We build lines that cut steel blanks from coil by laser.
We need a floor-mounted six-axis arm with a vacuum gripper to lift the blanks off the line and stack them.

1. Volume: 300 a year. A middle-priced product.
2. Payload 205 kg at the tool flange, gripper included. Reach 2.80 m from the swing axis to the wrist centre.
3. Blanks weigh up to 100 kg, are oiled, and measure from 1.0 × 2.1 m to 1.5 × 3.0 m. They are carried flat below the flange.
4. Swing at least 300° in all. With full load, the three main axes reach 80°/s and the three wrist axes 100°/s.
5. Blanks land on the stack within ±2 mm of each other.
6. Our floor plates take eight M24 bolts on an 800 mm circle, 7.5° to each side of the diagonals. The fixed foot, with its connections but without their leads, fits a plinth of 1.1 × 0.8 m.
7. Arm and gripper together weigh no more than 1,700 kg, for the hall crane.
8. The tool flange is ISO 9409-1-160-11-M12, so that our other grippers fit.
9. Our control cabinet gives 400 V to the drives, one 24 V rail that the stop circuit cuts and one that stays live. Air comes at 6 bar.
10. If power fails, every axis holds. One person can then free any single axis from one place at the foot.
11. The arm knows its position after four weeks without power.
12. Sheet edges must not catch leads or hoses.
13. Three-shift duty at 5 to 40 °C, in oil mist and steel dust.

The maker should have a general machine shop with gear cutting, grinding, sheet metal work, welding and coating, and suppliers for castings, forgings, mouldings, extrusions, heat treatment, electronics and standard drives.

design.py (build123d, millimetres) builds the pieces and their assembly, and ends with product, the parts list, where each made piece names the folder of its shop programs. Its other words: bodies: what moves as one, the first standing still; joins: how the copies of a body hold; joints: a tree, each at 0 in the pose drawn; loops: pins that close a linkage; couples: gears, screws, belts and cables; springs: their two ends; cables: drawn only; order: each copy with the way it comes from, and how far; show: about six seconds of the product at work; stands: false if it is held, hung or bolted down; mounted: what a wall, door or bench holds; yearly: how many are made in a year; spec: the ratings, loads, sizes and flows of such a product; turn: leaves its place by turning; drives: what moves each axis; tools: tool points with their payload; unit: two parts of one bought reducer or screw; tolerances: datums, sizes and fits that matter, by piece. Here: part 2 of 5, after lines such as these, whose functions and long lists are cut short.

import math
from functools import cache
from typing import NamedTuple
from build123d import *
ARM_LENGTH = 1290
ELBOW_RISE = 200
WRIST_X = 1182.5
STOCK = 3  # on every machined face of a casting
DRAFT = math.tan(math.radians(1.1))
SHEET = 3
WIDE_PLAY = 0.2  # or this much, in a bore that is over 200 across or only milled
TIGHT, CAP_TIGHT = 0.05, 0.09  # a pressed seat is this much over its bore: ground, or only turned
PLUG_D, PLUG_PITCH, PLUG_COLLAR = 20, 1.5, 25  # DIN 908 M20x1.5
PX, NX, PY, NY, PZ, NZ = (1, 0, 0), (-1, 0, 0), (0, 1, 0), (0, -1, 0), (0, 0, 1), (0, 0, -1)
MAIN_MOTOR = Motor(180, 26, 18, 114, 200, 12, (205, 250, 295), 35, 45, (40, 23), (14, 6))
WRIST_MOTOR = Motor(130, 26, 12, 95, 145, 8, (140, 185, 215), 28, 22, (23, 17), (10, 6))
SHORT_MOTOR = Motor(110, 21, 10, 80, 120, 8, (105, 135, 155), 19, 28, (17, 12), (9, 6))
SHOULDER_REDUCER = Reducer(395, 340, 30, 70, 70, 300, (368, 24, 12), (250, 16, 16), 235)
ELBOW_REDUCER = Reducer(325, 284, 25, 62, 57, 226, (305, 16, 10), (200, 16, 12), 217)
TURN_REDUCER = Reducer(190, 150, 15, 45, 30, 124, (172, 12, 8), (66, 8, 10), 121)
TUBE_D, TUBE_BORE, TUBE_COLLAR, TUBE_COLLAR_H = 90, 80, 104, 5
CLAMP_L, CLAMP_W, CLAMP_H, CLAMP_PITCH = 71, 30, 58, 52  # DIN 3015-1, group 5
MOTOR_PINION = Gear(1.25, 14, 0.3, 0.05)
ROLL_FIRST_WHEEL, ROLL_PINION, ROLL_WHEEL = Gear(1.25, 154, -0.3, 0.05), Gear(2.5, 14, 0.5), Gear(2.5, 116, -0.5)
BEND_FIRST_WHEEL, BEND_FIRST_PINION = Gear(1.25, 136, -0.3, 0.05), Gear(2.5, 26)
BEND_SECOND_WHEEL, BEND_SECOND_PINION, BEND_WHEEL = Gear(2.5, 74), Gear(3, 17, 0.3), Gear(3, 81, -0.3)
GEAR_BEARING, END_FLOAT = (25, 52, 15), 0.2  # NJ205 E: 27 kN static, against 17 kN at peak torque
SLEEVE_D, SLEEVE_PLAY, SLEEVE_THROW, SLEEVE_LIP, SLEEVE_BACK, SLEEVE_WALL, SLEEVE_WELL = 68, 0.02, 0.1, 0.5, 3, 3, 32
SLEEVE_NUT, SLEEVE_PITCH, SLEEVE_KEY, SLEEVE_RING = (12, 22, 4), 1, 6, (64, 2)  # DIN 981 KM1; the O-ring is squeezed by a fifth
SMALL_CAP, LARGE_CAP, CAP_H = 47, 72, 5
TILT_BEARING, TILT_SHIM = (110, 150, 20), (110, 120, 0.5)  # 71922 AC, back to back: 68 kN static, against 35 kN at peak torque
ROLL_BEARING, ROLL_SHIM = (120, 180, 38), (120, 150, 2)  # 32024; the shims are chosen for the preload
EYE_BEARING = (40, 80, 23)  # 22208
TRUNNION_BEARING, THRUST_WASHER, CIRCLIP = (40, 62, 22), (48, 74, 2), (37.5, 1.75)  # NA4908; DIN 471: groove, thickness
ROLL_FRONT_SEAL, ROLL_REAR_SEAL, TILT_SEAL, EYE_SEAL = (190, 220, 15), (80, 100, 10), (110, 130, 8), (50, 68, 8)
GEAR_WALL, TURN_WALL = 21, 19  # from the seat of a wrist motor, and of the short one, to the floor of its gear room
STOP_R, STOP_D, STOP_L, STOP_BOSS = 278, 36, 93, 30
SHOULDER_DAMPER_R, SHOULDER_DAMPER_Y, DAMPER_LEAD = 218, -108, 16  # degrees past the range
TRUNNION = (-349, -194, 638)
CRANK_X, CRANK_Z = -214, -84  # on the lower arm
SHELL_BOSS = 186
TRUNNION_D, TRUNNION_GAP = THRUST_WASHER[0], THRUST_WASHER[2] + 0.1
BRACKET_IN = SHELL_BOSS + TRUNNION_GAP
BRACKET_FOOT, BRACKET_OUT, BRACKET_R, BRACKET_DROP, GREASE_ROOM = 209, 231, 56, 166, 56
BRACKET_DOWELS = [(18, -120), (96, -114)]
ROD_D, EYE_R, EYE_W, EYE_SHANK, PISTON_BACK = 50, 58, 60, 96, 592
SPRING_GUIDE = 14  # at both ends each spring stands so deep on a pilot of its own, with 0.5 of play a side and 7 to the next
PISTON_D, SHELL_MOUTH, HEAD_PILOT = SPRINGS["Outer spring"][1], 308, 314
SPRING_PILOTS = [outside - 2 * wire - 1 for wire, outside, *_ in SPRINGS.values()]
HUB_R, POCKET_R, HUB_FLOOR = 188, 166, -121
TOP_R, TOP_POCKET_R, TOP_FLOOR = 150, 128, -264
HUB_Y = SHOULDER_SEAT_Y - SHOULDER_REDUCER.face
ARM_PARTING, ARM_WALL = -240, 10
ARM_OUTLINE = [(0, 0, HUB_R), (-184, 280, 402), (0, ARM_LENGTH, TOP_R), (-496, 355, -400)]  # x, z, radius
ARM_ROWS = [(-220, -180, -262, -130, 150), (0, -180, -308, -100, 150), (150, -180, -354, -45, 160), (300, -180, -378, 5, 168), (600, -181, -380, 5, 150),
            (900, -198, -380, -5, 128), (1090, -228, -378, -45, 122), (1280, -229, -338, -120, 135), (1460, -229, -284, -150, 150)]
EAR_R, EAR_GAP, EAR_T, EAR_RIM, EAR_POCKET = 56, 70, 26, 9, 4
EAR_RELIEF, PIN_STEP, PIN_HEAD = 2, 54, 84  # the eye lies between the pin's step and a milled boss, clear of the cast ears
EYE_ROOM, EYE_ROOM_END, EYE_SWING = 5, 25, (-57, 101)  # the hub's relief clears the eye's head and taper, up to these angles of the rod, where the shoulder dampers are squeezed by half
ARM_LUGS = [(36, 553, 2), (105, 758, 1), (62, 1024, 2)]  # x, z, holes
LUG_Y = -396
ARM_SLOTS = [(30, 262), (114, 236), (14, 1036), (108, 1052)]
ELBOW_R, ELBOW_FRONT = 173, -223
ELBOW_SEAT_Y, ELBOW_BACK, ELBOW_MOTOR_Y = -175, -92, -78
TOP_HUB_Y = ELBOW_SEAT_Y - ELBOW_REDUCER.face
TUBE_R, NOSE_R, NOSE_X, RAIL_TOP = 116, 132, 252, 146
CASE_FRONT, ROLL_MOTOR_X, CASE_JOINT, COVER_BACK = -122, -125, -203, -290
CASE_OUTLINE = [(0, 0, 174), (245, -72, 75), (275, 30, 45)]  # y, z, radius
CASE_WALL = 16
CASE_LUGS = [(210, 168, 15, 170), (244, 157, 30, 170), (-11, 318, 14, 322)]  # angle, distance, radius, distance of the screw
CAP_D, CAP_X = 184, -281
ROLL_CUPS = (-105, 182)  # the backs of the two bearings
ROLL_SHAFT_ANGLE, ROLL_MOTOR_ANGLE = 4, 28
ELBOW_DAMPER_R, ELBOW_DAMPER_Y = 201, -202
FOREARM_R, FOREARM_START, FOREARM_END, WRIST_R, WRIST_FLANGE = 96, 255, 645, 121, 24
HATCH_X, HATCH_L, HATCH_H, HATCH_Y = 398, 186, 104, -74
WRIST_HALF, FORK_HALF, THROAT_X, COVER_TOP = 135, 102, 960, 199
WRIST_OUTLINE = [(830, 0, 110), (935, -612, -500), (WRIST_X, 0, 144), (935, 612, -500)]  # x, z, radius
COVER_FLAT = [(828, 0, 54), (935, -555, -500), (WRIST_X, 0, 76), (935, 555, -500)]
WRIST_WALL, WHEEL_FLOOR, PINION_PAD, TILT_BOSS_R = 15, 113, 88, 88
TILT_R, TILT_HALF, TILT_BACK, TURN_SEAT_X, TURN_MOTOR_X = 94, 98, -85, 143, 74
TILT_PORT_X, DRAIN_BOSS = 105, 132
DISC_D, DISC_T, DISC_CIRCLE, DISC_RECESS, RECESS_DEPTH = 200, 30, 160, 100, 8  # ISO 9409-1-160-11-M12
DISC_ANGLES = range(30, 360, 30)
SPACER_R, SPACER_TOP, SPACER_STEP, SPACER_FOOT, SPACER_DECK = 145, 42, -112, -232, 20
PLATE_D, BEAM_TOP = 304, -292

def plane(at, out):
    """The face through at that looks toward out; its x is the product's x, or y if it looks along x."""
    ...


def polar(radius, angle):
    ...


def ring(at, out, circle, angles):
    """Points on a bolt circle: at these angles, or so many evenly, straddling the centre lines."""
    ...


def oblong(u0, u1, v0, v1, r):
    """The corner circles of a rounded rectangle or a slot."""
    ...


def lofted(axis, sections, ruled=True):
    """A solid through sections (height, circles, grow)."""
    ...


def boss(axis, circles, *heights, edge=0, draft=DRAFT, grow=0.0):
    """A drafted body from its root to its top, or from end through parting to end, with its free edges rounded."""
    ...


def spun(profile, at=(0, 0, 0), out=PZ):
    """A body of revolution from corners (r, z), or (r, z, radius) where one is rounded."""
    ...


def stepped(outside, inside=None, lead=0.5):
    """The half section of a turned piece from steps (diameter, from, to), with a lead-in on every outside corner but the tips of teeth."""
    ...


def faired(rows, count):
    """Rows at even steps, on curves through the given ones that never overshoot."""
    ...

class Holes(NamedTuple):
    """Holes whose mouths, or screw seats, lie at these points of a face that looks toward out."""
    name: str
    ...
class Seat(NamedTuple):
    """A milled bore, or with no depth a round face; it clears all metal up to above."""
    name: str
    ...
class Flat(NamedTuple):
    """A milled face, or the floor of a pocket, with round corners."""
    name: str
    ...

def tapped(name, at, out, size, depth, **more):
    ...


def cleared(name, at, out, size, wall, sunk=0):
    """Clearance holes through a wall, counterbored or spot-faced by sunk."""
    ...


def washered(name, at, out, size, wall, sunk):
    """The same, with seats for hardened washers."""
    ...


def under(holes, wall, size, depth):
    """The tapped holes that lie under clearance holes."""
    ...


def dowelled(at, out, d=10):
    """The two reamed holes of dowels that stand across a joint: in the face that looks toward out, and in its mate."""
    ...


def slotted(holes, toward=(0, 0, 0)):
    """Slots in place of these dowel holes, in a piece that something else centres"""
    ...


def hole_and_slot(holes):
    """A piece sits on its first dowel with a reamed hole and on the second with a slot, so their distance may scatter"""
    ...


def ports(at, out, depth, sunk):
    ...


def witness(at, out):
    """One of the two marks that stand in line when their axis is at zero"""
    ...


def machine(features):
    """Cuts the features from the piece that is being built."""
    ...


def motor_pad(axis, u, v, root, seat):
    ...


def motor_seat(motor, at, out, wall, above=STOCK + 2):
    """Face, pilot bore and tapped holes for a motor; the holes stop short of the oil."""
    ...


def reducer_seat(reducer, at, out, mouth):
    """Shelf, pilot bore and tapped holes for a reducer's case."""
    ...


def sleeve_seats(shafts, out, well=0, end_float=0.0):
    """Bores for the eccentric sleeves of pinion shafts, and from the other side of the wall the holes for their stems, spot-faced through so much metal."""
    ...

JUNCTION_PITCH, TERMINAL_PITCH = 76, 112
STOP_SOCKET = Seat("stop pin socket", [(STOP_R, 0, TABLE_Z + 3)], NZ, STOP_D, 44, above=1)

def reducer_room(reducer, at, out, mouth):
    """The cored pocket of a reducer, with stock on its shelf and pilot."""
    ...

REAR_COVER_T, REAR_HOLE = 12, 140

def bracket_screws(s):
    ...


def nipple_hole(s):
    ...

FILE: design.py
def bracket_cuts(s):
    """The machining of the bracket on the side s of the balancer."""
    out, inward = (0, s, 0), (0, -s, 0)
    return [bracket_screws(s), nipple_hole(s),
            Flat("foot", [(60, s * BRACKET_FOOT, -130)], inward, 300, 150, 20, above=26),
            *hole_and_slot(dowelled([(x, s * BRACKET_FOOT, z) for x, z in BRACKET_DOWELS], inward, 12)[0]),
            Seat("inner face", [(0, s * BRACKET_IN, 0)], inward, 130),
            Seat("bearing seat", [(0, s * BRACKET_IN, 0)], inward, TRUNNION_BEARING[1], TRUNNION_BEARING[2], 1, 1),
            Seat("cap seat", [(0, s * BRACKET_OUT, 0)], out, 88, 9, 0.5, 1),
            Seat("grease room", [(0, s * (BRACKET_OUT - 9), 0)], out, GREASE_ROOM, BRACKET_OUT - 8 - SHELL_BOSS, above=1)]


@cache
def bracket_skin(s):
    with BuildPart() as skin:
        add(boss("Y", [(0, 0, BRACKET_R), (14, 8 - BRACKET_DROP, 8), (134, 8 - BRACKET_DROP, 8)], STOCK - BRACKET_FOOT, -BRACKET_OUT, edge=5))
        add(boss("Y", [(0, 0, BRACKET_R - 2)], STOCK - BRACKET_FOOT, STOCK - BRACKET_IN))
        if s > 0:
            mirror(about=Plane.XZ, mode=Mode.REPLACE)
    return skin.part


def bracket(s):
    with BuildPart() as piece:
        add(bracket_skin(s))
        machine(bracket_cuts(s))
    return piece.part


def make_right_bracket():
    return bracket(-1)


def make_left_bracket():
    return bracket(1)


# ================================================================ lower arm
EAR = [(CRANK_X, CRANK_Z, EAR_R), (-110, -120, 20), (-150, 50, 20)]
EAR_OUT, SPACER_FACE = TRUNNION[1] - EAR_GAP / 2 - EAR_T, TRUNNION[1] + EAR_GAP / 2
HUB_SCREWS = cleared("hub screws", ring((0, HUB_Y - 26, 0), NY, *SHOULDER_REDUCER.output_ring[:2]), NY, 16, 26 + 6, sunk=5)
TOP_SCREWS = cleared("elbow screws", ring((0, TOP_HUB_Y - 18, ARM_LENGTH), NY, *ELBOW_REDUCER.output_ring[:2]), NY, 12, 18 + 4, sunk=16)
HUB_DOWEL = dowelled([(SHOULDER_REDUCER.output_ring[0] / 2, HUB_Y, 0)], PY)
TOP_DOWEL = dowelled([(ELBOW_REDUCER.output_ring[0] / 2, TOP_HUB_Y, ARM_LENGTH)], PY)
LOBES = [90, 210, 330]
LOBE_SCREWS = cleared("cover screws", ring((0, TOP_FLOOR + 2 - 5, ARM_LENGTH), NY, 150, LOBES), NY, 6, 5)
PIN_SCREW = cleared("pin screw", [(CRANK_X, EAR_OUT + 7, CRANK_Z - 35)], NY, 6, 3, sunk=7)
ELBOW_DAMPERS = [tapped("damper stud", [(s * 27, ELBOW_DAMPER_Y, ARM_LENGTH - ELBOW_DAMPER_R)], (s, 0, 0), 8, 20) for s in (1, -1)]
ARM_CLAMP = plane((40, ARM_ROWS[1][1] - ARM_WALL, 280), NY)
ARM_CLAMP_SCREWS = cleared("clamp screws", [ARM_CLAMP.from_local_coords((s * CLAMP_PITCH / 2, 0, -ARM_WALL)) for s in (1, -1)], PY, 6, ARM_WALL)
ARM_EARTH = tapped("earth stud", [(0, HUB_FLOOR, 60)], NY, 6, 12)
ARM_MARKS = [witness((0, SHOULDER_DAMPER_Y + 6, 239), PZ), witness((0, ELBOW_DAMPER_Y + 21, ARM_LENGTH - ELBOW_DAMPER_R + 14), PY)]
ARM_CUTS = [
    HUB_SCREWS, TOP_SCREWS, ARM_CLAMP_SCREWS, ARM_EARTH, *ARM_MARKS,
    Seat("shoulder pilot", [(0, HUB_Y + 5, 0)], PY, SHOULDER_REDUCER.output, 5, 1),
    Seat("elbow pilot", [(0, TOP_HUB_Y + 5, ARM_LENGTH)], PY, ELBOW_REDUCER.output, 5, 1),
    HUB_DOWEL[0], TOP_DOWEL[0],
    Seat("cover seat", [(0, TOP_FLOOR + 2, ARM_LENGTH)], NY, 177),
    under(LOBE_SCREWS, 5, 6, 14),
    Seat("pin head seat", [(CRANK_X, EAR_OUT, CRANK_Z)], NY, PIN_HEAD + 1, 10, above=20),
    Seat("outer pin bore", [(CRANK_X, EAR_OUT + 10, CRANK_Z)], NY, PIN_STEP, EAR_T - 10, 1, 1),
    Seat("spacer face", [(CRANK_X, SPACER_FACE, CRANK_Z)], NY, PIN_STEP - 1),
    Seat("inner pin bore", [(CRANK_X, SPACER_FACE, CRANK_Z)], NY, EYE_BEARING[0], EAR_T - 8, above=1, bored=True),
    under(PIN_SCREW, 3, 6, 10), *ELBOW_DAMPERS,
    tapped("dress pack holes", [(x + 32 * k - 16 * (n - 1), LUG_Y, z) for x, z, n in ARM_LUGS for k in range(n)], NY, 10, 16),
]


def arm_envelope(wall):
    """The chamfered cross-section of the arm, lofted along it and run out past its outline."""
    def section(inner, outer, a, b):
        return [(-230, outer + 0.53 * (a + 230) + 22, 20), (a + 15, outer + 60, 60), (b - 18, outer + 60, 60), (270, outer + 0.62 * (270 - b) + 24, 20), (300, -120, 20), (-260, -120, 20)]
    return lofted("Z", [(z, section(*row), -wall) for z, *row in faired(ARM_ROWS, 25)], ruled=False)


def arm_back(wall):
    """All that lies behind the arm's inner face."""
    line = [(inner - wall, z) for z, inner, *_ in faired(ARM_ROWS, 25)]
    with BuildPart() as back:
        with BuildSketch(Plane.YZ):
            with BuildLine():
                Spline(*line)
                Polyline(line[-1], (0, line[-1][1]), (0, line[0][1]), line[0])
            make_face()
        extrude(amount=400, both=True)
    return back.part


def spacer_boss():
    return boss("Y", [(CRANK_X, CRANK_Z, EYE_SEAL[0] / 2)], SPACER_FACE + EAR_RELIEF + 1, SPACER_FACE - STOCK)


@cache
def arm_skin():
    thick = EAR_T - EAR_RELIEF
    with BuildPart() as skin:
        add(boss("Y", ARM_OUTLINE, -400, ARM_PARTING, -160))
        add(arm_envelope(0), mode=Mode.INTERSECT)
        add(arm_back(0), mode=Mode.SUBTRACT)
        add(boss("Y", [(0, 0, HUB_R - 2)], -200, HUB_Y + 5, edge=4))
        add(boss("Y", [(0, ARM_LENGTH, TOP_R - 6)], ARM_PARTING, TOP_HUB_Y + 5))
        for y in (EAR_OUT, SPACER_FACE + EAR_RELIEF):
            add(boss("Y", EAR, y, y + thick / 2, y + thick, edge=4))
        add(spacer_boss())
        add(boss("Y", oblong(-22, 22, 170, 240, 8), -190, SHOULDER_DAMPER_Y + 18, edge=4))  # meets the shoulder dampers
        add(boss("Y", oblong(-27, 27, ARM_LENGTH - ELBOW_DAMPER_R - 22, ARM_LENGTH - ELBOW_DAMPER_R + 22, 4), ARM_PARTING, ELBOW_DAMPER_Y + 21, edge=2, draft=0))
        for x, z, n in ARM_LUGS:
            add(boss("Y", oblong(x - 16 * n - 2, x + 16 * n + 2, z - 18, z + 18, 18), -368, LUG_Y, edge=3, draft=0.1))
    return skin.part


@cache
def arm_room():
    gap = (SPACER_FACE - EAR_GAP - EAR_RELIEF, SPACER_FACE + EAR_RELIEF)
    head = (CRANK_X, CRANK_Z, EYE_R + EYE_ROOM)
    low, high = ((CRANK_X + x, CRANK_Z + z, EYE_ROOM_END) for x, z in (polar(EYE_SHANK, a) for a in EYE_SWING))
    with BuildPart() as ear_pocket:
        add(boss("Y", EAR, EAR_OUT - 5, EAR_OUT + EAR_POCKET, edge=2, grow=-EAR_RIM))
        add(boss("Y", ARM_OUTLINE, EAR_OUT + 10, EAR_OUT - 10, grow=2), mode=Mode.SUBTRACT)
    with BuildPart() as hollow:
        add(boss("Y", ARM_OUTLINE, -400, ARM_PARTING, -160, grow=-ARM_WALL))
        add(arm_envelope(ARM_WALL), mode=Mode.INTERSECT)
        add(arm_back(ARM_WALL), mode=Mode.SUBTRACT)
        for z, r in ((0, HUB_R), (ARM_LENGTH, TOP_R)):
            add(boss("Y", [(0, z, r - 3)], -420, -150), mode=Mode.SUBTRACT)
    with BuildPart() as room:
        add(boss("Y", [(0, -5, POCKET_R)], -410, HUB_FLOOR, edge=12))
        add(boss("Y", [(CRANK_X, CRANK_Z, EYE_R + 24)], -100, -420), mode=Mode.SUBTRACT)  # the wall bulges round the rod eye
        add(boss("Y", [(0, ARM_LENGTH, TOP_POCKET_R + 1)], -410, TOP_FLOOR, edge=10))
        add(hollow.part)
        add(boss("Z", oblong(-60, 110, -315, -215, 40), 100, 230))
        add(boss("Z", oblong(-50, 80, -345, -282, 30), ARM_LENGTH - 190, ARM_LENGTH - 80))
        add(boss("Y", [low, head, high, head], *gap, draft=0))
        add(spacer_boss(), mode=Mode.SUBTRACT)
        add(ear_pocket.part)
        for x, z in ARM_SLOTS:  # for the harness straps, which are left out
            add(boss("Y", [(x - 4, z - 16, 13), (x + 4, z + 16, 13)] if z < 600 else [(x + 6, z - 18, 13), (x - 6, z + 18, 13)], -410, -345))
    return room.part


def make_lower_arm():
    with BuildPart() as arm:
        add(arm_skin())
        add(arm_room(), mode=Mode.SUBTRACT)
        machine(ARM_CUTS)
    return arm.part


# ================================================================ elbow housing
def on_elbow(y, radius=0, angle=0):
    """A point round axis 3; the angle runs up from forward."""
    forward, up = polar(radius, angle)
    return forward, y, up - ELBOW_RISE


ROLL_FLOOR = ROLL_MOTOR_X - GEAR_WALL
ROLL_TRAIN = plane((ROLL_FLOOR, 0, 0), NX)
ROLL_SHAFT_AT = ROLL_TRAIN.from_local_coords(polar(ROLL_WHEEL.radius + ROLL_PINION.radius, ROLL_SHAFT_ANGLE))
ROLL_MOTOR_AT = plane(ROLL_SHAFT_AT, NX).from_local_coords((*polar(ROLL_FIRST_WHEEL.radius + MOTOR_PINION.radius, ROLL_MOTOR_ANGLE), -GEAR_WALL))
ELBOW_SEAT = reducer_seat(ELBOW_REDUCER, on_elbow(ELBOW_SEAT_Y), NY, ELBOW_SEAT_Y - ELBOW_FRONT + 2)
ELBOW_MOTOR_SEAT = motor_seat(MAIN_MOTOR, on_elbow(ELBOW_MOTOR_Y), PY, 30)
ROLL_MOTOR_SEAT = motor_seat(WRIST_MOTOR, ROLL_MOTOR_AT, PX, GEAR_WALL, 7)
CASE_RIM = [polar(166, a) for a in (95, 128, 170, 284)] + [(88, 144), (190, 103), (272, 68), (312, 25), (274, -132), (202, -144), (130, -152)]
CASE_SCREWS = cleared("cover screws", [(CASE_JOINT + 68, y, z) for y, z in CASE_RIM], PX, 6, 68 + STOCK, sunk=15)._replace(sink=(11, 15))
LUG_GRIP = 48  # where the reducer's drum or the roll motor bars the way from the front, the screws go in from behind
LUG_SCREWS = cleared("lug screws", [(CASE_JOINT - LUG_GRIP, *polar(r, a)) for a, *_, r in CASE_LUGS], NX, 6, LUG_GRIP, sunk=CASE_JOINT - LUG_GRIP - COVER_BACK)
CASE_DOWELS = dowelled([(CASE_JOINT, *polar(166, 225)), (CASE_JOINT, 232, 86)], NX, 8)
ELBOW_PORTS = ports([on_elbow(ELBOW_BACK - 1, 120, a) for a in (-80, 190)], PY, 19, 7)
ELBOW_JUNCTION = plane((95, TUBE_R + 6, 10), PY)
ELBOW_CLAMP = plane((64, 42, RAIL_TOP), PZ)
ELBOW_CLAMP_SCREWS = tapped("clamp screws", [ELBOW_CLAMP.from_local_coords((s * CLAMP_PITCH / 2, 0)) for s in (1, -1)], PZ, 6, 15)
ELBOW_EARTH = tapped("earth stud", [(10, 62, 120)], PY, 6, 12)
ROLL_BOSS = CASE_JOINT - 8  # the face of the cover's bearing boss
ROLL_SEATS = [sleeve_seats([ROLL_SHAFT_AT], NX, 8), sleeve_seats([(ROLL_BOSS, *tuple(ROLL_SHAFT_AT)[1:])], PX, 8, END_FLOAT)]
ELBOW_MARKS = [witness(on_elbow(-168, ELBOW_R, -90), NZ), witness((NOSE_X - 8, NOSE_R - 9, 0), PY)]
ELBOW_CUTS = [
    CASE_SCREWS, ELBOW_CLAMP_SCREWS, ELBOW_EARTH,
    Flat("cover face", [(CASE_JOINT, 73, 0)], NX, 560, 400),
    Seat("rear bearing seat", [(ROLL_FLOOR, 0, 0)], NX, ROLL_BEARING[1] - TIGHT, ROLL_CUPS[0] - ROLL_FLOOR, 1.5, 1),
    *ROLL_SEATS[0], under(LUG_SCREWS, LUG_GRIP, 6, 15), *ELBOW_MARKS,
    CASE_DOWELS[0],
    Seat("nose face", [(NOSE_X, 0, 0)], PX, 2 * NOSE_R + 30),
    Seat("seal bore", [(NOSE_X, 0, 0)], PX, ROLL_FRONT_SEAL[1], 16, 1, 1),
    Seat("screw head room", [(NOSE_X - 16, 0, 0)], PX, 198, 14, above=1),
    Seat("front bearing seat", [(NOSE_X - 30, 0, 0)], PX, ROLL_BEARING[1] - TIGHT, NOSE_X - 30 - ROLL_CUPS[1], 1.5, 1),
    *ROLL_MOTOR_SEAT, *ELBOW_SEAT, *ELBOW_MOTOR_SEAT, ELBOW_PORTS,
    Flat("junction pad", [ELBOW_JUNCTION.origin], PY, 110, 70, 20, above=12),
    tapped("junction screws", [ELBOW_JUNCTION.from_local_coords((s * JUNCTION_PITCH / 2, 0)) for s in (1, -1)], PY, 5, 11),
    tapped("dress pack holes", [(x, -122, 70) for x in (162, 194)], NY, 10, 16),
    tapped("rail holes", [(x, -66, RAIL_TOP - 13) for x in (-104, 80)], NY, 10, 16), tapped("rail holes", [(x, -66, RAIL_TOP - 13) for x in (-86, 98)], NY, 6, 12),
]


@cache
def elbow_skin():
    front, seat = NOSE_X + STOCK, ELBOW_BACK + STOCK
    _, y, z = ROLL_MOTOR_AT
    with BuildPart() as skin:
        add(spun([(0, -140), (TUBE_R + 22, -140), (TUBE_R + 22, CASE_FRONT - 1), (TUBE_R + 2, CASE_FRONT + 2, 14), (TUBE_R - 2, 128, 30), (NOSE_R, 150, 14), (NOSE_R, 212, 8), (NOSE_R - 9, 220, 8), (NOSE_R - 9, front), (0, front)], out=PX))
        add(boss("Y", oblong(-97, 97, -300, 94 - ELBOW_RISE, 10), -100, 0, 100, draft=-DRAFT), mode=Mode.SUBTRACT)  # room for the elbow motor
        add(boss("X", CASE_OUTLINE, CASE_JOINT - STOCK, CASE_FRONT, edge=6))
        for angle, distance, radius, _ in CASE_LUGS:
            add(boss("X", [(*polar(distance, angle), radius)], CASE_JOINT - STOCK, CASE_FRONT - 20, edge=5))
        add(boss("X", oblong(y - 72, y + 72, z - 72, z + 72, 24), -160, -140, CASE_FRONT - 1, edge=4))
        add(boss("Y", [(0, -ELBOW_RISE, ELBOW_R)], ELBOW_FRONT, -170, -140, edge=5))
        add(boss("Y", [(0, -ELBOW_RISE, 159), (156, -110, 30), (150, -50, 30), (-110, -70, 26)], -150, -120, seat, edge=6))  # web from reducer to tube
        add(boss("Y", [(-20, -50, 10), (152, -40, 8), (152, 24, 8)], -130, -116, -102, edge=4))  # rib from the drum to the dress pack pad
        add(motor_pad("Y", 0, -ELBOW_RISE, ELBOW_BACK, ELBOW_MOTOR_Y))
        stop = [(0, -ELBOW_RISE, 120), *[(x, z, 10) for x, _, z in (on_elbow(0, ELBOW_DAMPER_R + 10, a) for a in (5, 35, 65))]]
        add(boss("Y", stop, ELBOW_FRONT + 2, -200, -178, edge=4))  # meets the elbow dampers
        add(boss("X", [(-100, -40, 14), (-100, -236, 14), (40, -104, 14)], 104, 116, 128, edge=4))  # gusset
        add(boss("X", oblong(-122, -60, 30, 104, 8), 146, 180, 212, edge=4, draft=0))  # dress pack pad
        for a, b in ((-62, -34), (34, 62)):  # rails for extra load
            add(boss("Y", [(-130, 90, 6), (136, 90, 6), (104, RAIL_TOP - 6, 6), (-130, RAIL_TOP - 6, 6)], a, (a + b) / 2, b, edge=2, draft=0))
        add(boss("Y", [(-130, RAIL_TOP - 22, 4), (114, RAIL_TOP - 22, 4), (104, RAIL_TOP - 5, 4), (-130, RAIL_TOP - 5, 4)], -56, -66, edge=1))  # seat along the right rail
        x, y, z = ELBOW_JUNCTION.origin
        add(boss("Y", oblong(x - 50, x + 50, z - 24, z + 24, 10), 96, y + STOCK))
    return skin.part


@cache
def elbow_room():
    seat, (back, front) = ROLL_BEARING[1] / 2 - STOCK, ROLL_CUPS
    with BuildPart() as room:
        add(spun([(0, -170), (seat, -170), (seat, back - STOCK), (82, back - STOCK), (82, back + 10), (96, back + 26, 8), (96, front - 28, 8), (82, front - 12), (82, front + STOCK), (seat, front + STOCK),
                  (seat, NOSE_X - 27), (96, NOSE_X - 27), (96, NOSE_X + 40), (0, NOSE_X + 40)], out=PX))
        add(boss("X", [(0, 5, 100)], back + 28, front - 30, edge=10, draft=0))
        add(boss("X", CASE_OUTLINE, CASE_JOINT - 36, ROLL_FLOOR, edge=3, grow=-CASE_WALL, draft=0.005))
        add(boss("X", [(*tuple(ROLL_MOTOR_AT)[1:], WRIST_MOTOR.pilot / 2 - STOCK)], -160, -95))
        add(reducer_room(ELBOW_REDUCER, on_elbow(ELBOW_SEAT_Y), NY, ELBOW_SEAT_Y - ELBOW_FRONT))
        add(boss("Y", [(0, -ELBOW_RISE, MAIN_MOTOR.pilot / 2 - STOCK)], -130, -50))
        add(boss("Y", [(146, -100, 13), (158, -136, 11), (162, -100, 13)], -80, -140, edge=5))
    return room.part


def make_elbow_housing():
    with BuildPart() as housing:
        add(elbow_skin())
        add(elbow_room(), mode=Mode.SUBTRACT)
        machine(ELBOW_CUTS)
    return housing.part


CAP_SCREWS = cleared("cap screws", ring((CAP_X - SHEET, 0, 0), NX, 166, 4), NX, 4, SHEET)
REAR_SEAL_X, WELL_X = -212, -258
COVER_PORTS = ports([(COVER_BACK - 5, 268, 28), (COVER_BACK - 5, -60, -124)], NX, 27, 4)
ROLL_CAP_SEAT = Seat("nut cap seat", [(COVER_BACK + CAP_H, *tuple(ROLL_SHAFT_AT)[1:])], NX, SMALL_CAP, above=CAP_H + 1)
CABLE_WAY = Holes("cable way", [(WELL_X, 0, -178)], NZ, 38, 110)  # the plugs of the wrist lead pass it one by one
GEAR_COVER_CUTS = [
    Flat("joint face", [(CASE_JOINT, 73, 0)], PX, 560, 400),
    Seat("boss face", [(ROLL_BOSS, *tuple(ROLL_SHAFT_AT)[1:])], PX, 100), *ROLL_SEATS[1],
    Seat("seal bore", [(REAR_SEAL_X, 0, 0)], PX, ROLL_REAR_SEAL[1], ROLL_REAR_SEAL[2], 1, 1),
    under(CASE_SCREWS, 68, 6, 15), *hole_and_slot(CASE_DOWELS[1]),
    Seat("cap seat", [(CAP_X, 0, 0)], NX, CAP_D + 2, above=11),
    under(CAP_SCREWS, SHEET, 4, 10), COVER_PORTS, LUG_SCREWS, ROLL_CAP_SEAT,
    tapped("dress pack hole", [(COVER_BACK, 20, 135)], NX, 8, 7),
    CABLE_WAY,
]


@cache
def gear_cover_skin():
    with BuildPart() as skin:
        add(boss("X", CASE_OUTLINE, CASE_JOINT + STOCK, COVER_BACK, edge=12, draft=0.06))
        for angle, distance, radius, _ in CASE_LUGS:
            add(boss("X", [(*polar(distance, angle), radius)], CASE_JOINT + STOCK, COVER_BACK + 6 if radius > 20 else CASE_JOINT - LUG_GRIP - 8, edge=radius / 4, draft=0.03))
        for x, y, z in COVER_PORTS.at:
            add(boss("X", [(y, z, 19)], COVER_BACK + 4, x - 2, edge=1, draft=0.15))
        x, y, z = ROLL_SEATS[1][1].at[0]
        add(boss("X", [(y, z, SMALL_CAP / 2 - STOCK)], COVER_BACK - 1, x - STOCK, edge=2, draft=0.04), mode=Mode.SUBTRACT)  # well of the sleeve's nut
        add(spun([(0, COVER_BACK - 1), (76, COVER_BACK - 1), (73, REAR_SEAL_X - 16, 8), (0, REAR_SEAL_X - 16)], out=PX), mode=Mode.SUBTRACT)  # cable well
    return skin.part


@cache
def gear_cover_room():
    joint = CASE_JOINT + STOCK
    with BuildPart() as room:
        add(boss("X", CASE_OUTLINE, joint + 1, COVER_BACK + 14, edge=8, grow=-CASE_WALL, draft=0.06))
        add(boss("X", [(0, 0, 98)], COVER_BACK, REAR_SEAL_X, edge=6, draft=0.04), mode=Mode.SUBTRACT)
        add(boss("X", oblong(-29, 29, -190, -60, 8), COVER_BACK, WELL_X + 27, edge=4, draft=0.04), mode=Mode.SUBTRACT)
        add(boss("X", [(*tuple(ROLL_SHAFT_AT)[1:], 46)], COVER_BACK, ROLL_BOSS + STOCK, draft=0.04), mode=Mode.SUBTRACT)
        add(boss("X", [(0, 0, 43)], REAR_SEAL_X + 2, REAR_SEAL_X - 20, draft=0))
    return room.part


def make_gear_cover():
    with BuildPart() as cover:
        add(gear_cover_skin())
        add(gear_cover_room(), mode=Mode.SUBTRACT)
        machine(GEAR_COVER_CUTS)
    return cover.part


# ================================================================ forearm
SHAFT_SCREWS = cleared("shaft screws", ring((FOREARM_START - 20, 0, 0), NX, 166, 16), NX, 10, 20)
SHAFT_DOWEL = dowelled(ring((FOREARM_START, 0, 0), NX, 166, [0]), NX)
WRIST_SCREWS = cleared("wrist screws", ring((FOREARM_END - WRIST_FLANGE, 0, 0), NX, 218, [s * 90 + 20 * k for s in (1, -1) for k in range(-3, 4)]), NX, 12, WRIST_FLANGE)
WRIST_DOWEL = dowelled(ring((FOREARM_END, 0, 0), NX, 218, [0]), NX)
HATCH_SCREWS = cleared("hatch screws", [(HATCH_X + x, HATCH_Y - SHEET, z) for x in (-58, 58) for z in (-37, 37)], NY, 4, SHEET)
SHAFT_PILOT, WRIST_PILOT = 136, 180
FOREARM_CUTS = [
    WRIST_SCREWS,
    Seat("rear face", [(FOREARM_START, 0, 0)], NX, 2 * FOREARM_R + 10),
    Seat("flange back", [(FOREARM_END - WRIST_FLANGE, 0, 0)], NX, 2 * WRIST_R + 10, island=2 * FOREARM_R + 5),
    Seat("shaft pilot", [(FOREARM_START, 0, 0)], NX, SHAFT_PILOT, 8, 1, 1),
    under(SHAFT_SCREWS, 20, 10, 19), SHAFT_DOWEL[0],
    Seat("spigot end", [(FOREARM_END + 5, 0, 0)], PX, WRIST_PILOT + 20),
    Seat("wrist face", [(FOREARM_END, 0, 0)], PX, 2 * WRIST_R + 10, above=10, island=WRIST_PILOT - 0.1),
    WRIST_DOWEL[1],
    Flat("hatch recess", [(HATCH_X, HATCH_Y, 0)], NY, HATCH_L, HATCH_H, 46, above=26),
    Flat("calibration recess", [(548, -86, 0)], NY, 52, 36, 18, above=14),
    under(HATCH_SCREWS, SHEET, 4, 9),
    witness((FOREARM_START + 10, FOREARM_R + 1, 0), PY),
]


@cache
def forearm_skin():
    back, flange, end = FOREARM_START - STOCK, FOREARM_END - WRIST_FLANGE - 2, FOREARM_END + STOCK
    return spun([(0, back), (FOREARM_R + 1, back), (FOREARM_R + 1, 490, 40), (FOREARM_R - 3, 512, 40), (FOREARM_R, flange - 1, 2), (WRIST_R, flange, 3), (WRIST_R, end),
                 (WRIST_PILOT / 2 + 4, end), (WRIST_PILOT / 2 + STOCK, end + 5), (0, end + 5)], out=PX)


@cache
def forearm_room():
    with BuildPart() as room:
        add(spun([(0, FOREARM_START - 40), (62, FOREARM_START - 40), (62, FOREARM_START + 26, 10), (83, FOREARM_START + 52, 10), (81, FOREARM_END + 45), (0, FOREARM_END + 45)], out=PX))
        add(boss("Y", oblong(HATCH_X - 108, HATCH_X + 108, -70, 70, 30), -100, HATCH_Y + 15, edge=6), mode=Mode.SUBTRACT)
        add(boss("Y", oblong(HATCH_X - 70, HATCH_X + 70, -28, 28, 28), -125, -40))
    return room.part


def make_forearm():
    with BuildPart() as forearm:
        add(forearm_skin())
        add(forearm_room(), mode=Mode.SUBTRACT)
        machine(FOREARM_CUTS)
    return forearm.part


# ================================================================ wrist
BEND_MOTOR_Y = -100
BEND_FLOOR = GEAR_WALL - BEND_MOTOR_Y
SECOND_X = WRIST_X - BEND_WHEEL.radius - BEND_SECOND_PINION.radius
FIRST_X = SECOND_X - BEND_SECOND_WHEEL.radius - BEND_FIRST_PINION.radius
BEND_MOTOR_X = FIRST_X - BEND_FIRST_WHEEL.radius - MOTOR_PINION.radius
TILT_SEAT = 132.5  # the outer faces of the tilt bearings
BEND_MOTOR_SEAT = motor_seat(WRIST_MOTOR, (BEND_MOTOR_X, BEND_MOTOR_Y, 0), PY, GEAR_WALL)
COVER_RIM = [(x, s * z) for s in (1, -1) for x, z in ((742, 52), (880, 103), (1090, 123), (WRIST_X + 33, 132), (WRIST_X + 126, 51))]
COVER_SCREWS = {s: cleared("cover screws", [(x, s * (WRIST_HALF + 24), z) for x, z in COVER_RIM], (0, s, 0), 5, 24 + STOCK, sunk=26)._replace(sink=(9.5, 26)) for s in (1, -1)}
COVER_DOWELS = dowelled([(800, -WRIST_HALF, 98), (WRIST_X + 88, -WRIST_HALF, -104)], NY, 8)
BEND_DAMPERS = tapped("damper studs", [(THROAT_X, 0, z) for z in (26, -26)], PX, 8, 29)
FIXTURE_HOLES = tapped("fixture holes", ring((THROAT_X, 0, 0), PX, 146, 4), PX, 8, 29)  # closed by sealed screws
NECK_HOLES = [tapped("dress pack hole", [(FOREARM_END + 14, *polar(WRIST_R + 0.5, a))], (0, *polar(1, a)), 6, 10) for a in (140, 220)]
WRIST_MARK = witness((WRIST_X + WRIST_OUTLINE[2][2] + 1, FORK_HALF + 8, 0), PX)
COVER_BOSS = 170
BEND_SHAFTS = [(FIRST_X, -BEND_FLOOR, 0), (SECOND_X, -WHEEL_FLOOR, 0)]
BEND_SEATS = [sleeve_seats(BEND_SHAFTS, NY, FORK_HALF + BEND_FLOOR), sleeve_seats([(x, -COVER_BOSS, 0) for x, *_ in BEND_SHAFTS], PY, end_float=END_FLOAT)]
WRIST_JUNCTION = plane((SECOND_X, BEND_FLOOR - 2, 0), PY)  # it covers the hole through which the second shaft's sleeve is set
WRIST_EARTH = tapped("earth stud", [WRIST_JUNCTION.from_local_coords((-30, -28))], PY, 6, 11)

WRIST_CUTS = [
    *[cut for s, out in ((-1, NY), (1, PY)) for cut in (
        Flat("cover face", [(1015, s * WRIST_HALF, 0)], out, 680, 340),
        Seat("bearing boss", [(WRIST_X, s * TILT_SEAT, 0)], out, 2 * TILT_BOSS_R + 12),
        Seat("tilt bearing seat", [(WRIST_X, s * TILT_SEAT, 0)], out, TILT_BEARING[1], TILT_BEARING[2], 1, 1),
        Seat("seal bore", [(WRIST_X, s * (TILT_SEAT - TILT_BEARING[2]), 0)], out, TILT_SEAL[1], TILT_SEAL[2] + 0.5, 0.5, 1),
        under(COVER_SCREWS[s], 24, 5, 14))],
    *BEND_SEATS[0], *NECK_HOLES, WRIST_MARK,
    COVER_DOWELS[0], *BEND_MOTOR_SEAT, WRIST_EARTH,
    Flat("junction pad", [WRIST_JUNCTION.origin], PY, 110, 70, 20),
    tapped("junction screws", [WRIST_JUNCTION.from_local_coords((s * JUNCTION_PITCH / 2, 0)) for s in (1, -1)], PY, 5, 11),
    Seat("rear face", [(FOREARM_END, 0, 0)], NX, 2 * WRIST_R + 10),
    Seat("forearm pilot", [(FOREARM_END, 0, 0)], NX, WRIST_PILOT, 7, 1, 1),
    under(WRIST_SCREWS, WRIST_FLANGE, 12, 25), WRIST_DOWEL[0], BEND_DAMPERS, FIXTURE_HOLES,
]


@cache
def wrist_skin():
    # x, half width, half height, corner radius
    neck = [(FOREARM_END + 40, 119, 119, 118), (730, 124, 119, 108), (790, 131, 118, 84), (880, 132, 117, 66), (THROAT_X + 20, 130, 108, 50)]
    with BuildPart() as skin:
        add(lofted("X", [(x, oblong(-w, w, -h, h, r), 0) for x, w, h, r in faired(neck, 9)], ruled=False))
        add(spun([(0, FOREARM_END - STOCK), (WRIST_R, FOREARM_END - STOCK), (WRIST_R + 1, 704, 6), (110, 716), (0, 716)], out=PX))
        add(boss("Y", WRIST_OUTLINE, -WRIST_HALF - STOCK, 0, WRIST_HALF + STOCK, grow=DRAFT * WRIST_HALF))
        add(boss("Z", oblong(THROAT_X, 1400, -FORK_HALF, FORK_HALF, 24), -200, 200, draft=0), mode=Mode.SUBTRACT)
        add(boss("Y", oblong(THROAT_X - 50, SECOND_X + 44, -44, 44, 44), -WHEEL_FLOOR, -PINION_PAD, edge=4))  # behind the second pinion's bearing
    return skin.part


@cache
def wrist_room():
    with BuildPart() as room:
        for circle in ((WRIST_X, 0, BEND_WHEEL.tip / 2 + 3), (SECOND_X, 0, SLEEVE_D / 2 + 5)):
            add(boss("Y", [circle], -WRIST_HALF, -WHEEL_FLOOR, edge=2, draft=0.005))
        for s in (1, -1):
            add(boss("Y", WRIST_OUTLINE, s * (WRIST_HALF + 30), s * BEND_FLOOR, edge=2, grow=-WRIST_WALL, draft=0.005))
            add(boss("Y", [(WRIST_X, 0, TILT_BOSS_R)], s * (WHEEL_FLOOR - 5), s * (TILT_SEAT + STOCK)), mode=Mode.SUBTRACT)
        add(boss("Y", [(WRIST_X, 0, 59)], -150, 150, draft=0))
        add(boss("Y", [(BEND_MOTOR_X, 0, WRIST_MOTOR.pilot / 2 - STOCK)], -90, -140))
        add(boss("Y", oblong(BEND_MOTOR_X - 74, THROAT_X - 28, -76, 76, 42), WRIST_HALF + 5, BEND_MOTOR_Y + STOCK, edge=2, draft=0.005))  # motor tunnel
        add(boss("X", oblong(-92, 108, -100, 100, 66), 760, 850, THROAT_X - 26, edge=20, draft=0.02))
        add(spun([(0, FOREARM_END - 40), (85, FOREARM_END - 40), (85, FOREARM_END + 30, 10), (100, FOREARM_END + 55, 10), (96, 790), (0, 790)], out=PX))
    return room.part


def make_wrist_housing():
    with BuildPart() as housing:
        add(wrist_skin())
        add(wrist_room(), mode=Mode.SUBTRACT)
        machine(WRIST_CUTS)
    return housing.part


WRIST_PORTS = ports([(968, 5 - COVER_TOP, 36), (1140, 17 - COVER_TOP, -94)], NY, 18, 18)
DRESS_HOLES = tapped("dress pack holes", [(1090, -COVER_TOP, z) for z in (42, -42)], NY, 12, 12)
CAP_SEATS = [Seat("nut cap seat", [at], NY, d, above=10) for at, d in zip(BEND_SEATS[1][1].at, (SMALL_CAP, LARGE_CAP))]
GEAR_SIDE_CUTS = [
    COVER_SCREWS[-1],
    Flat("joint face", [(1015, -WRIST_HALF, 0)], PY, 680, 340),
    Seat("boss faces", [(x, -COVER_BOSS, 0) for x in (FIRST_X, SECOND_X)], PY, 94),
    *BEND_SEATS[1],
    *hole_and_slot(COVER_DOWELS[1]),
    *CAP_SEATS, Seat("hub recess", [(WRIST_X, -COVER_TOP, 0)], NY, 130, 7, above=1),
    WRIST_PORTS, DRESS_HOLES,
]
CABLE_SIDE_CUTS = [
    COVER_SCREWS[1],
    Flat("joint face", [(1015, WRIST_HALF, 0)], NY, 680, 340),
    ports([(1120, COVER_TOP - 2, -30)], PY, 18, 4)._replace(name="gland hole"),
]


@cache
def wrist_cover_skin(s):
    with BuildPart() as skin:
        add(lofted("Y", [(STOCK - WRIST_HALF, WRIST_OUTLINE, 0), (-176, WRIST_OUTLINE, -1), (-COVER_TOP, COVER_FLAT, 0)]))
        fillet(skin.edges().filter_by_position(Axis.Y, -176.1, -175.9), 8)
        if s > 0:
            mirror(about=Plane.XZ, mode=Mode.REPLACE)
    return skin.part


@cache
def wrist_cover_room(s):
    joint = WRIST_HALF - STOCK
    with BuildPart() as room:
        add(lofted("Y", [(s * (joint - 1), WRIST_OUTLINE, 1 - WRIST_WALL), (s * (COVER_BOSS + 1), WRIST_OUTLINE, -WRIST_WALL), (s * (COVER_TOP - 13), COVER_FLAT, 0)]))
        if s < 0:
            add(boss("Y", [(SECOND_X, 0, BEND_SECOND_WHEEL.tip / 2 + 3)], 1 - joint, -COVER_BOSS))
            for circle in ((FIRST_X, 0, 43), (SECOND_X, 0, 43)):
                add(boss("Y", [circle], -COVER_TOP, STOCK - COVER_BOSS, draft=0.04), mode=Mode.SUBTRACT)
            for holes in (DRESS_HOLES, WRIST_PORTS):
                for x, y, z in holes.at:
                    add(boss("Y", [(x, z, holes.d / 2 + 8)], -COVER_TOP, y + (24 if holes is DRESS_HOLES else 14), draft=0.04), mode=Mode.SUBTRACT)
    return room.part


def make_wrist_gear_cover():
    with BuildPart() as cover:
        add(wrist_cover_skin(-1))
        add(wrist_cover_room(-1), mode=Mode.SUBTRACT)
        machine(GEAR_SIDE_CUTS)
    return cover.part


def make_wrist_cable_cover():
    with BuildPart() as cover:
        add(wrist_cover_skin(1))
        add(wrist_cover_room(1), mode=Mode.SUBTRACT)
        machine(CABLE_SIDE_CUTS)
    return cover.part


# The tilt housing: x from the wrist centre to the tool disc
JOURNAL_BORE, JOURNAL_PILOT, JOURNAL_COLLAR, JOURNAL_L, TURN_MOTOR_ROOM = 44, 54, 120, TILT_SEAT + TILT_SHIM[2] - TILT_HALF, 140
JOURNAL_GRIP = {1: JOURNAL_L + 5, -1: JOURNAL_L + 15}  # the screws on the right hold the bend wheel too
JOURNAL_SCREWS = {s: cleared("journal screws", ring((0, s * (TILT_HALF + JOURNAL_GRIP[s]), 0), (0, s, 0), 80, 8), (0, s, 0), 12, JOURNAL_GRIP[s]) for s in (1, -1)}
JOURNAL_DOWELS, WHEEL_DOWELS = (dowelled(ring((0, -TILT_HALF - z, 0), NY, 84, [0, 180]), NY) for z in (0, JOURNAL_GRIP[1]))
TURN_SEAT = reducer_seat(TURN_REDUCER, (TURN_SEAT_X, 0, 0), PX, 5)
TURN_MOTOR_SEAT = motor_seat(SHORT_MOTOR, (TURN_MOTOR_X, 0, 0), NX, TURN_WALL)
TILT_LID_SCREWS = cleared("lid screws", ring((TILT_BACK - SHEET, 0, 0), NX, 174, 6), NX, 5, SHEET)
TILT_PORTS = [ports([(TILT_PORT_X, 0, TILT_R - 3)], PZ, 20, 8), ports([(TILT_PORT_X, 0, 3 - DRAIN_BOSS)], NZ, 16, 4)]  # filler and drain, clear of the cheeks
TILT_CUTS = [
    *[cut for s, out in ((-1, NY), (1, PY)) for cut in (
        Seat("journal face", [(0, s * TILT_HALF, 0)], out, 130),
        Seat("journal pilot", [(0, s * TILT_HALF, 0)], out, JOURNAL_PILOT, 8, 1, 1),
        under(JOURNAL_SCREWS[s], JOURNAL_GRIP[s], 12, 18))],
    *slotted(JOURNAL_DOWELS[0]), *TILT_PORTS, Holes("drain way", TILT_PORTS[1].at, NZ, 12, 56), witness((TURN_SEAT_X - 4, TILT_HALF, 0), PY),
    Seat("cable way", [(0, TILT_HALF - 8, 0)], PY, JOURNAL_BORE, 20, above=1),
    TURN_SEAT[0]._replace(d=2 * TILT_R + 20), *TURN_SEAT[1:],
    Seat("lid face", [(TILT_BACK, 0, 0)], NX, 2 * TILT_R + 10),
    under(TILT_LID_SCREWS, SHEET, 5, 12),
    Seat("motor seat", [(TURN_MOTOR_X, 0, 0)], NX, TURN_MOTOR_ROOM), *TURN_MOTOR_SEAT[1:],
]


@cache
def tilt_skin():
    front = TURN_SEAT_X + STOCK
    with BuildPart() as skin:
        add(spun([(0, TILT_BACK - STOCK), (TILT_R, TILT_BACK - STOCK), (TILT_R, TURN_SEAT_X - 30, 10), (TILT_HALF, TURN_SEAT_X - 22, 10), (TILT_HALF, front), (0, front)], out=PX))
        add(boss("Y", [(0, 0, 58)], -TILT_HALF - STOCK, 0, TILT_HALF + STOCK))
        add(boss("Z", [(TILT_PORT_X, 0, 21)], 12 - TILT_R, -DRAIN_BOSS, edge=3))
    return skin.part


@cache
def tilt_room():
    pilot, floor = TURN_REDUCER.body / 2, TURN_MOTOR_X + TURN_WALL
    with BuildPart() as room:
        add(boss("X", [(0, 0, 81)], TILT_BACK - 40, TURN_MOTOR_X - STOCK, edge=4, draft=0.005))
        for s in (1, -1):
            add(boss("Y", [(0, 0, 56)], s * 100, s * (TILT_HALF - 26), edge=3), mode=Mode.SUBTRACT)
        add(spun([(0, floor - 30), (37, floor - 30), (37, floor), (pilot + 2, floor, 2), (pilot + 2, TURN_SEAT_X - 20), (pilot - STOCK, TURN_SEAT_X - 16), (pilot - STOCK, TURN_SEAT_X + 40), (0, TURN_SEAT_X + 40)], out=PX))
    return room.part


def make_tilt_housing():
    with BuildPart() as housing:
        add(tilt_skin())
        add(tilt_room(), mode=Mode.SUBTRACT)
        machine(TILT_CUTS)
    return housing.part


# ================================================================ gripper castings
# Under their washers the screws of class 10.9 press the aluminium with 200 MPa at most; the flange holds 4400 N m by friction
TOOL_SCREWS = washered("tool screws", ring((0, 0, -SPACER_DECK), NZ, DISC_CIRCLE, DISC_ANGLES), NZ, 12, SPACER_DECK + STOCK, 5)
TOOL_DOWEL = dowelled([(DISC_CIRCLE / 2, 0, 0)], PZ, 12)
PLATE_CIRCLE, PLATE_GRIP, BEAM_PITCH, BEAM_GRIP, BEAM_SLEEVE = 264, 46, 170, 38, 32
PLATE_SCREWS = washered("plate screws", ring((0, 0, SPACER_FOOT - PLATE_GRIP), NZ, PLATE_CIRCLE, 8), NZ, 10, PLATE_GRIP + STOCK, 19)
BEAM_SCREWS = washered("beam screws", [(x, s * BEAM_PITCH / 2, BEAM_TOP - BEAM_GRIP) for x in (-45, 45) for s in (-1, 1)], NZ, 12, BEAM_GRIP, 16)
PLATE_DOWEL = dowelled(ring((0, 0, SPACER_FOOT), NZ, PLATE_CIRCLE, [0]), NZ, 8)
BEAM_DOWELS = dowelled([(0, s * BEAM_PITCH / 2, BEAM_TOP) for s in (-1, 1)], NZ, 8)
EJECTOR = plane((-SPACER_R - 6, 68, -146), NX)
EJECTOR_PITCH, MANIFOLD_PITCH, PLATE_FLOOR, HOSE_WAY = 56, 128, 24, 84
INLET = (-SPACER_R - 30, -14, -166)
SPACER_CUTS = [
    TOOL_SCREWS,
    Seat("foot", [(0, 0, SPACER_FOOT)], NZ, 2 * SPACER_R + 20),
    Seat("plate pilot", [(0, 0, SPACER_FOOT)], NZ, 240, 6, 1, 1),
    under(PLATE_SCREWS, PLATE_GRIP, 10, 25), *slotted(PLATE_DOWEL[0]),
    Seat("spigot end", [(0, 0, 6)], PZ, DISC_RECESS + 12),
    Seat("disc seat", [(0, 0, 0)], PZ, DISC_D + 8, above=10, island=DISC_RECESS - 0.1),
    TOOL_DOWEL[0],
    tapped("ejector screws", [EJECTOR.from_local_coords((s * EJECTOR_PITCH / 2, 0)) for s in (1, -1)], NX, 5, 13),
    Holes("hose inlet", [INLET], NX, PLUG_D, 16, PLUG_PITCH),
]


@cache
def spacer_skin():
    octagon = [(*polar(SPACER_R - 8, 45 * k), 6) for k in range(8)]
    x, y, z = EJECTOR.origin
    with BuildPart() as skin:
        add(boss("Z", octagon, SPACER_STEP, SPACER_TOP))
        with PolarLocations(SPACER_R - 7, 8):
            add(boss("Z", [(0, 0, 8)], SPACER_STEP, SPACER_TOP - 4, edge=2))  # corner ribs
        add(boss("Z", [(0, 0, SPACER_R + 2)], SPACER_STEP, SPACER_FOOT - STOCK))
        add(boss("X", oblong(-84, 14, -204, -128, 24), -90, INLET[0], edge=12))  # hose hood
        add(boss("Z", oblong(INLET[0] - 8, -100, -92, 22, 10), -198, -206, edge=2))  # shelf under it
        with Locations((0, -14), (0, -56)):
            add(lofted("Z", [(-200, oblong(INLET[0] - 4, -120, -5, 5, 3), 0), (-228, oblong(-132, -120, -4, 4, 3), 0)]))  # gussets
        add(boss("X", oblong(y - 42, y + 42, z - 30, z + 30, 8), -80, x, edge=2))
        with Locations(Rot(0, 0, -38)):
            add(boss("Y", [(SPACER_R - 6, -196, 4), (SPACER_R + 22, -196, 4), (SPACER_R - 6, -180, 4)], -12, 0, 12))  # witness mark
    return skin.part


@cache
def spacer_room():
    deck = -SPACER_DECK - 2
    with BuildPart() as room:
        add(spun([(0, SPACER_FOOT - 35), (116, SPACER_FOOT - 35), (116, SPACER_FOOT + 28, 6), (135, SPACER_FOOT + 44, 8), (135, SPACER_STEP - 26, 8), (120, SPACER_STEP - 6, 8), (118, deck, 10), (0, deck)]))
        add(boss("X", oblong(-72, 2, -192, -140, 14), -80, INLET[0] + 12, edge=6))
        add(spun([(0, deck - 2), (28, deck - 2), (29, -1), (42, -1), (42.5, 6 + STOCK), (DISC_RECESS / 2 + STOCK, 6 + STOCK), (DISC_RECESS / 2 + 4, STOCK), (116, STOCK, 6), (119, SPACER_TOP + 30), (0, SPACER_TOP + 30)]))
    return room.part


def make_tool_spacer():
    with BuildPart() as spacer:
        add(spacer_skin())
        add(spacer_room(), mode=Mode.SUBTRACT)
        machine(SPACER_CUTS)
    return spacer.part


MANIFOLD = Plane((62, 0, BEAM_TOP + PLATE_FLOOR), x_dir=PY)
PLATE_CUTS = [
    PLATE_SCREWS,
    Seat("beam face", [(0, 0, BEAM_TOP)], NZ, PLATE_D + 60),
    under(BEAM_SCREWS, BEAM_GRIP, 12, 32), BEAM_DOWELS[0], PLATE_DOWEL[1],
    Seat("spigot end", [(0, 0, SPACER_FOOT + 4)], PZ, 260),
    Seat("spacer face", [(0, 0, SPACER_FOOT)], PZ, PLATE_D + 10, above=9, island=240 - 0.1),
    Flat("manifold pad", [MANIFOLD.origin], PZ, 30, 148, 7),
    tapped("manifold screws", [MANIFOLD.from_local_coords((s * MANIFOLD_PITCH / 2, 0)) for s in (1, -1)], PZ, 5, 13),
]


@cache
def plate_skin():
    low, floor, top = BEAM_TOP - STOCK, BEAM_TOP + PLATE_FLOOR + STOCK, SPACER_FOOT + STOCK
    with BuildPart() as skin:
        add(spun([(HOSE_WAY / 2, low), (PLATE_D / 2 + 0.5, low), (PLATE_D / 2 - 0.8, top), (124, top), (123, top + 4), (113, top + 4), (111, floor, 3), (HOSE_WAY / 2 + 2, floor, 8)]))
        with Locations(Rot(0, 0, -38)):
            add(boss("Z", oblong(140, PLATE_D / 2 + 22, -13, 13, 5), low, low + 24, edge=2))  # witness mark
    return skin.part


def make_round_plate():
    with BuildPart() as plate:
        add(plate_skin())
        machine(PLATE_CUTS)
    return plate.part


# ================================================================ turned pieces, each about z
GEAR_JOURNAL, GEAR_SHOULDER = GEAR_BEARING[0] + 0.02, 34
# The wheels are shrunk on: the second one holds 1100 N m by friction, twice its peak torque. Keys to DIN 6885: width, height, length, depth in the shaft
FIRST_SEAT, SECOND_SEAT, SHRUNK = 30, 42, 0.07
FIRST_KEY, SECOND_KEY, HUB_KEYWAY = (8, 7, 14, 4), (12, 8, 18, 5), 3.3
FIRST_WIDTH, SECOND_WIDTH, ROLL_WIDTH = 16, 20, 40
ROLL_SPAN, FIRST_SPAN, SECOND_SPAN = ROLL_FLOOR - ROLL_BOSS, COVER_BOSS - BEND_FLOOR, COVER_BOSS - WHEEL_FLOOR  # between the bearings of a pinion shaft
SECOND_WHEEL_Z = SECOND_SPAN - 1 - SECOND_WIDTH
REAR_CONE, FRONT_CONE = ROLL_CUPS[0] - ROLL_BEARING[2], ROLL_CUPS[1] + ROLL_BEARING[2]
# The roll wheel is screwed and dowelled to the shoulder of its shaft, and holds 3800 N m by friction alone
ROLL_SEAT, ROLL_HUB, ROLL_GRIP, ROLL_CIRCLE = 82, 62, 43, 100
ROLL_SHOULDER = REAR_CONE - ROLL_SHIM[2]
ROLL_WHEEL_PLACE = plane((ROLL_SHOULDER, 0, 0), NX)
ROLL_SCREWS = cleared("wheel screws", ring((ROLL_SHOULDER - ROLL_GRIP, 0, 0), NX, ROLL_CIRCLE, [22.5 * k for k in range(16) if k % 8]), NX, 10, ROLL_GRIP)
ROLL_DOWELS = dowelled(ring(ROLL_WHEEL_PLACE.origin, NX, ROLL_CIRCLE, [0, 180]), NX)
CIRCLIP_Z = TRUNNION_GAP + TRUNNION_BEARING[2]
# The pinion is chilled and slid into the motor's warmed shaft, so no force passes the motor's bearings. The shrink fit holds 160 N m (80 at the least interference) against a peak of 29;
# a spring pin that shears at 120 backs it up
PINION_SHANK, PINION_TIGHT = 14, 0.03
SPRING_PIN_D, SPRING_PIN_L, SPRING_PIN_WALL, SPRING_PIN_CHAMFER, SPRING_PIN_SLOT = 5, 24, 1, 1, 0.6  # ISO 8752, as fitted; its slot lies in the line of the load
PISTON_T, PISTON_BORE, ROD_THREAD = 14, 25, 24
NUT_SEAT, PISTON_HUB = -4, 24  # from the seat of the springs
SLEEVE_END = -SLEEVE_BACK - SLEEVE_WALL - SLEEVE_NUT[2]
BEAM_SLEEVE_L = BEAM_GRIP + BEAM_SCREWS.sink[1]
PIN_LENGTH = EAR_GAP + 2 * EAR_T - 12
STEM_HEAD, STEM_HEAD_H, STEM_PORT, STEM_THREAD = 30, 35, 15, 16
BEND_TEETH = (WHEEL_FLOOR + 2 - TILT_HALF, JOURNAL_GRIP[-1])
PROFILES = {
    "cable tube": stepped([(TUBE_D, -140, 0), (TUBE_COLLAR, 0, TUBE_COLLAR_H), (TUBE_D + TIGHT, TUBE_COLLAR_H, 44)], [(TUBE_BORE, -140, 44)], 1.5),
    "stop pin": stepped([(STOP_D - WIDE_PLAY, -STOP_SOCKET.depth, STOP_L)], lead=1.5),
    "trunnion pin": stepped([(TRUNNION_D + TIGHT, -29, TRUNNION_GAP), (TRUNNION_BEARING[0] - 0.02, TRUNNION_GAP, CIRCLIP_Z), (CIRCLIP[0], CIRCLIP_Z, CIRCLIP_Z + 2),
                             (TRUNNION_BEARING[0] - 0.02, CIRCLIP_Z + 2, CIRCLIP_Z + 6)], lead=1),
    "trunnion cap": stepped([(88 + CAP_TIGHT, 0, 4)]),
    "rear cover": stepped([(204, 0, REAR_COVER_T)], [(0, 0, 5), (152, 5, REAR_COVER_T)], 2),
    "piston": stepped([(PISTON_D, -PISTON_T, 0), (SPRING_PILOTS[0], 0, SPRING_GUIDE), (80, SPRING_GUIDE, PISTON_HUB)], [(56, -PISTON_T, NUT_SEAT), (PISTON_BORE, NUT_SEAT, PISTON_HUB)], 1),
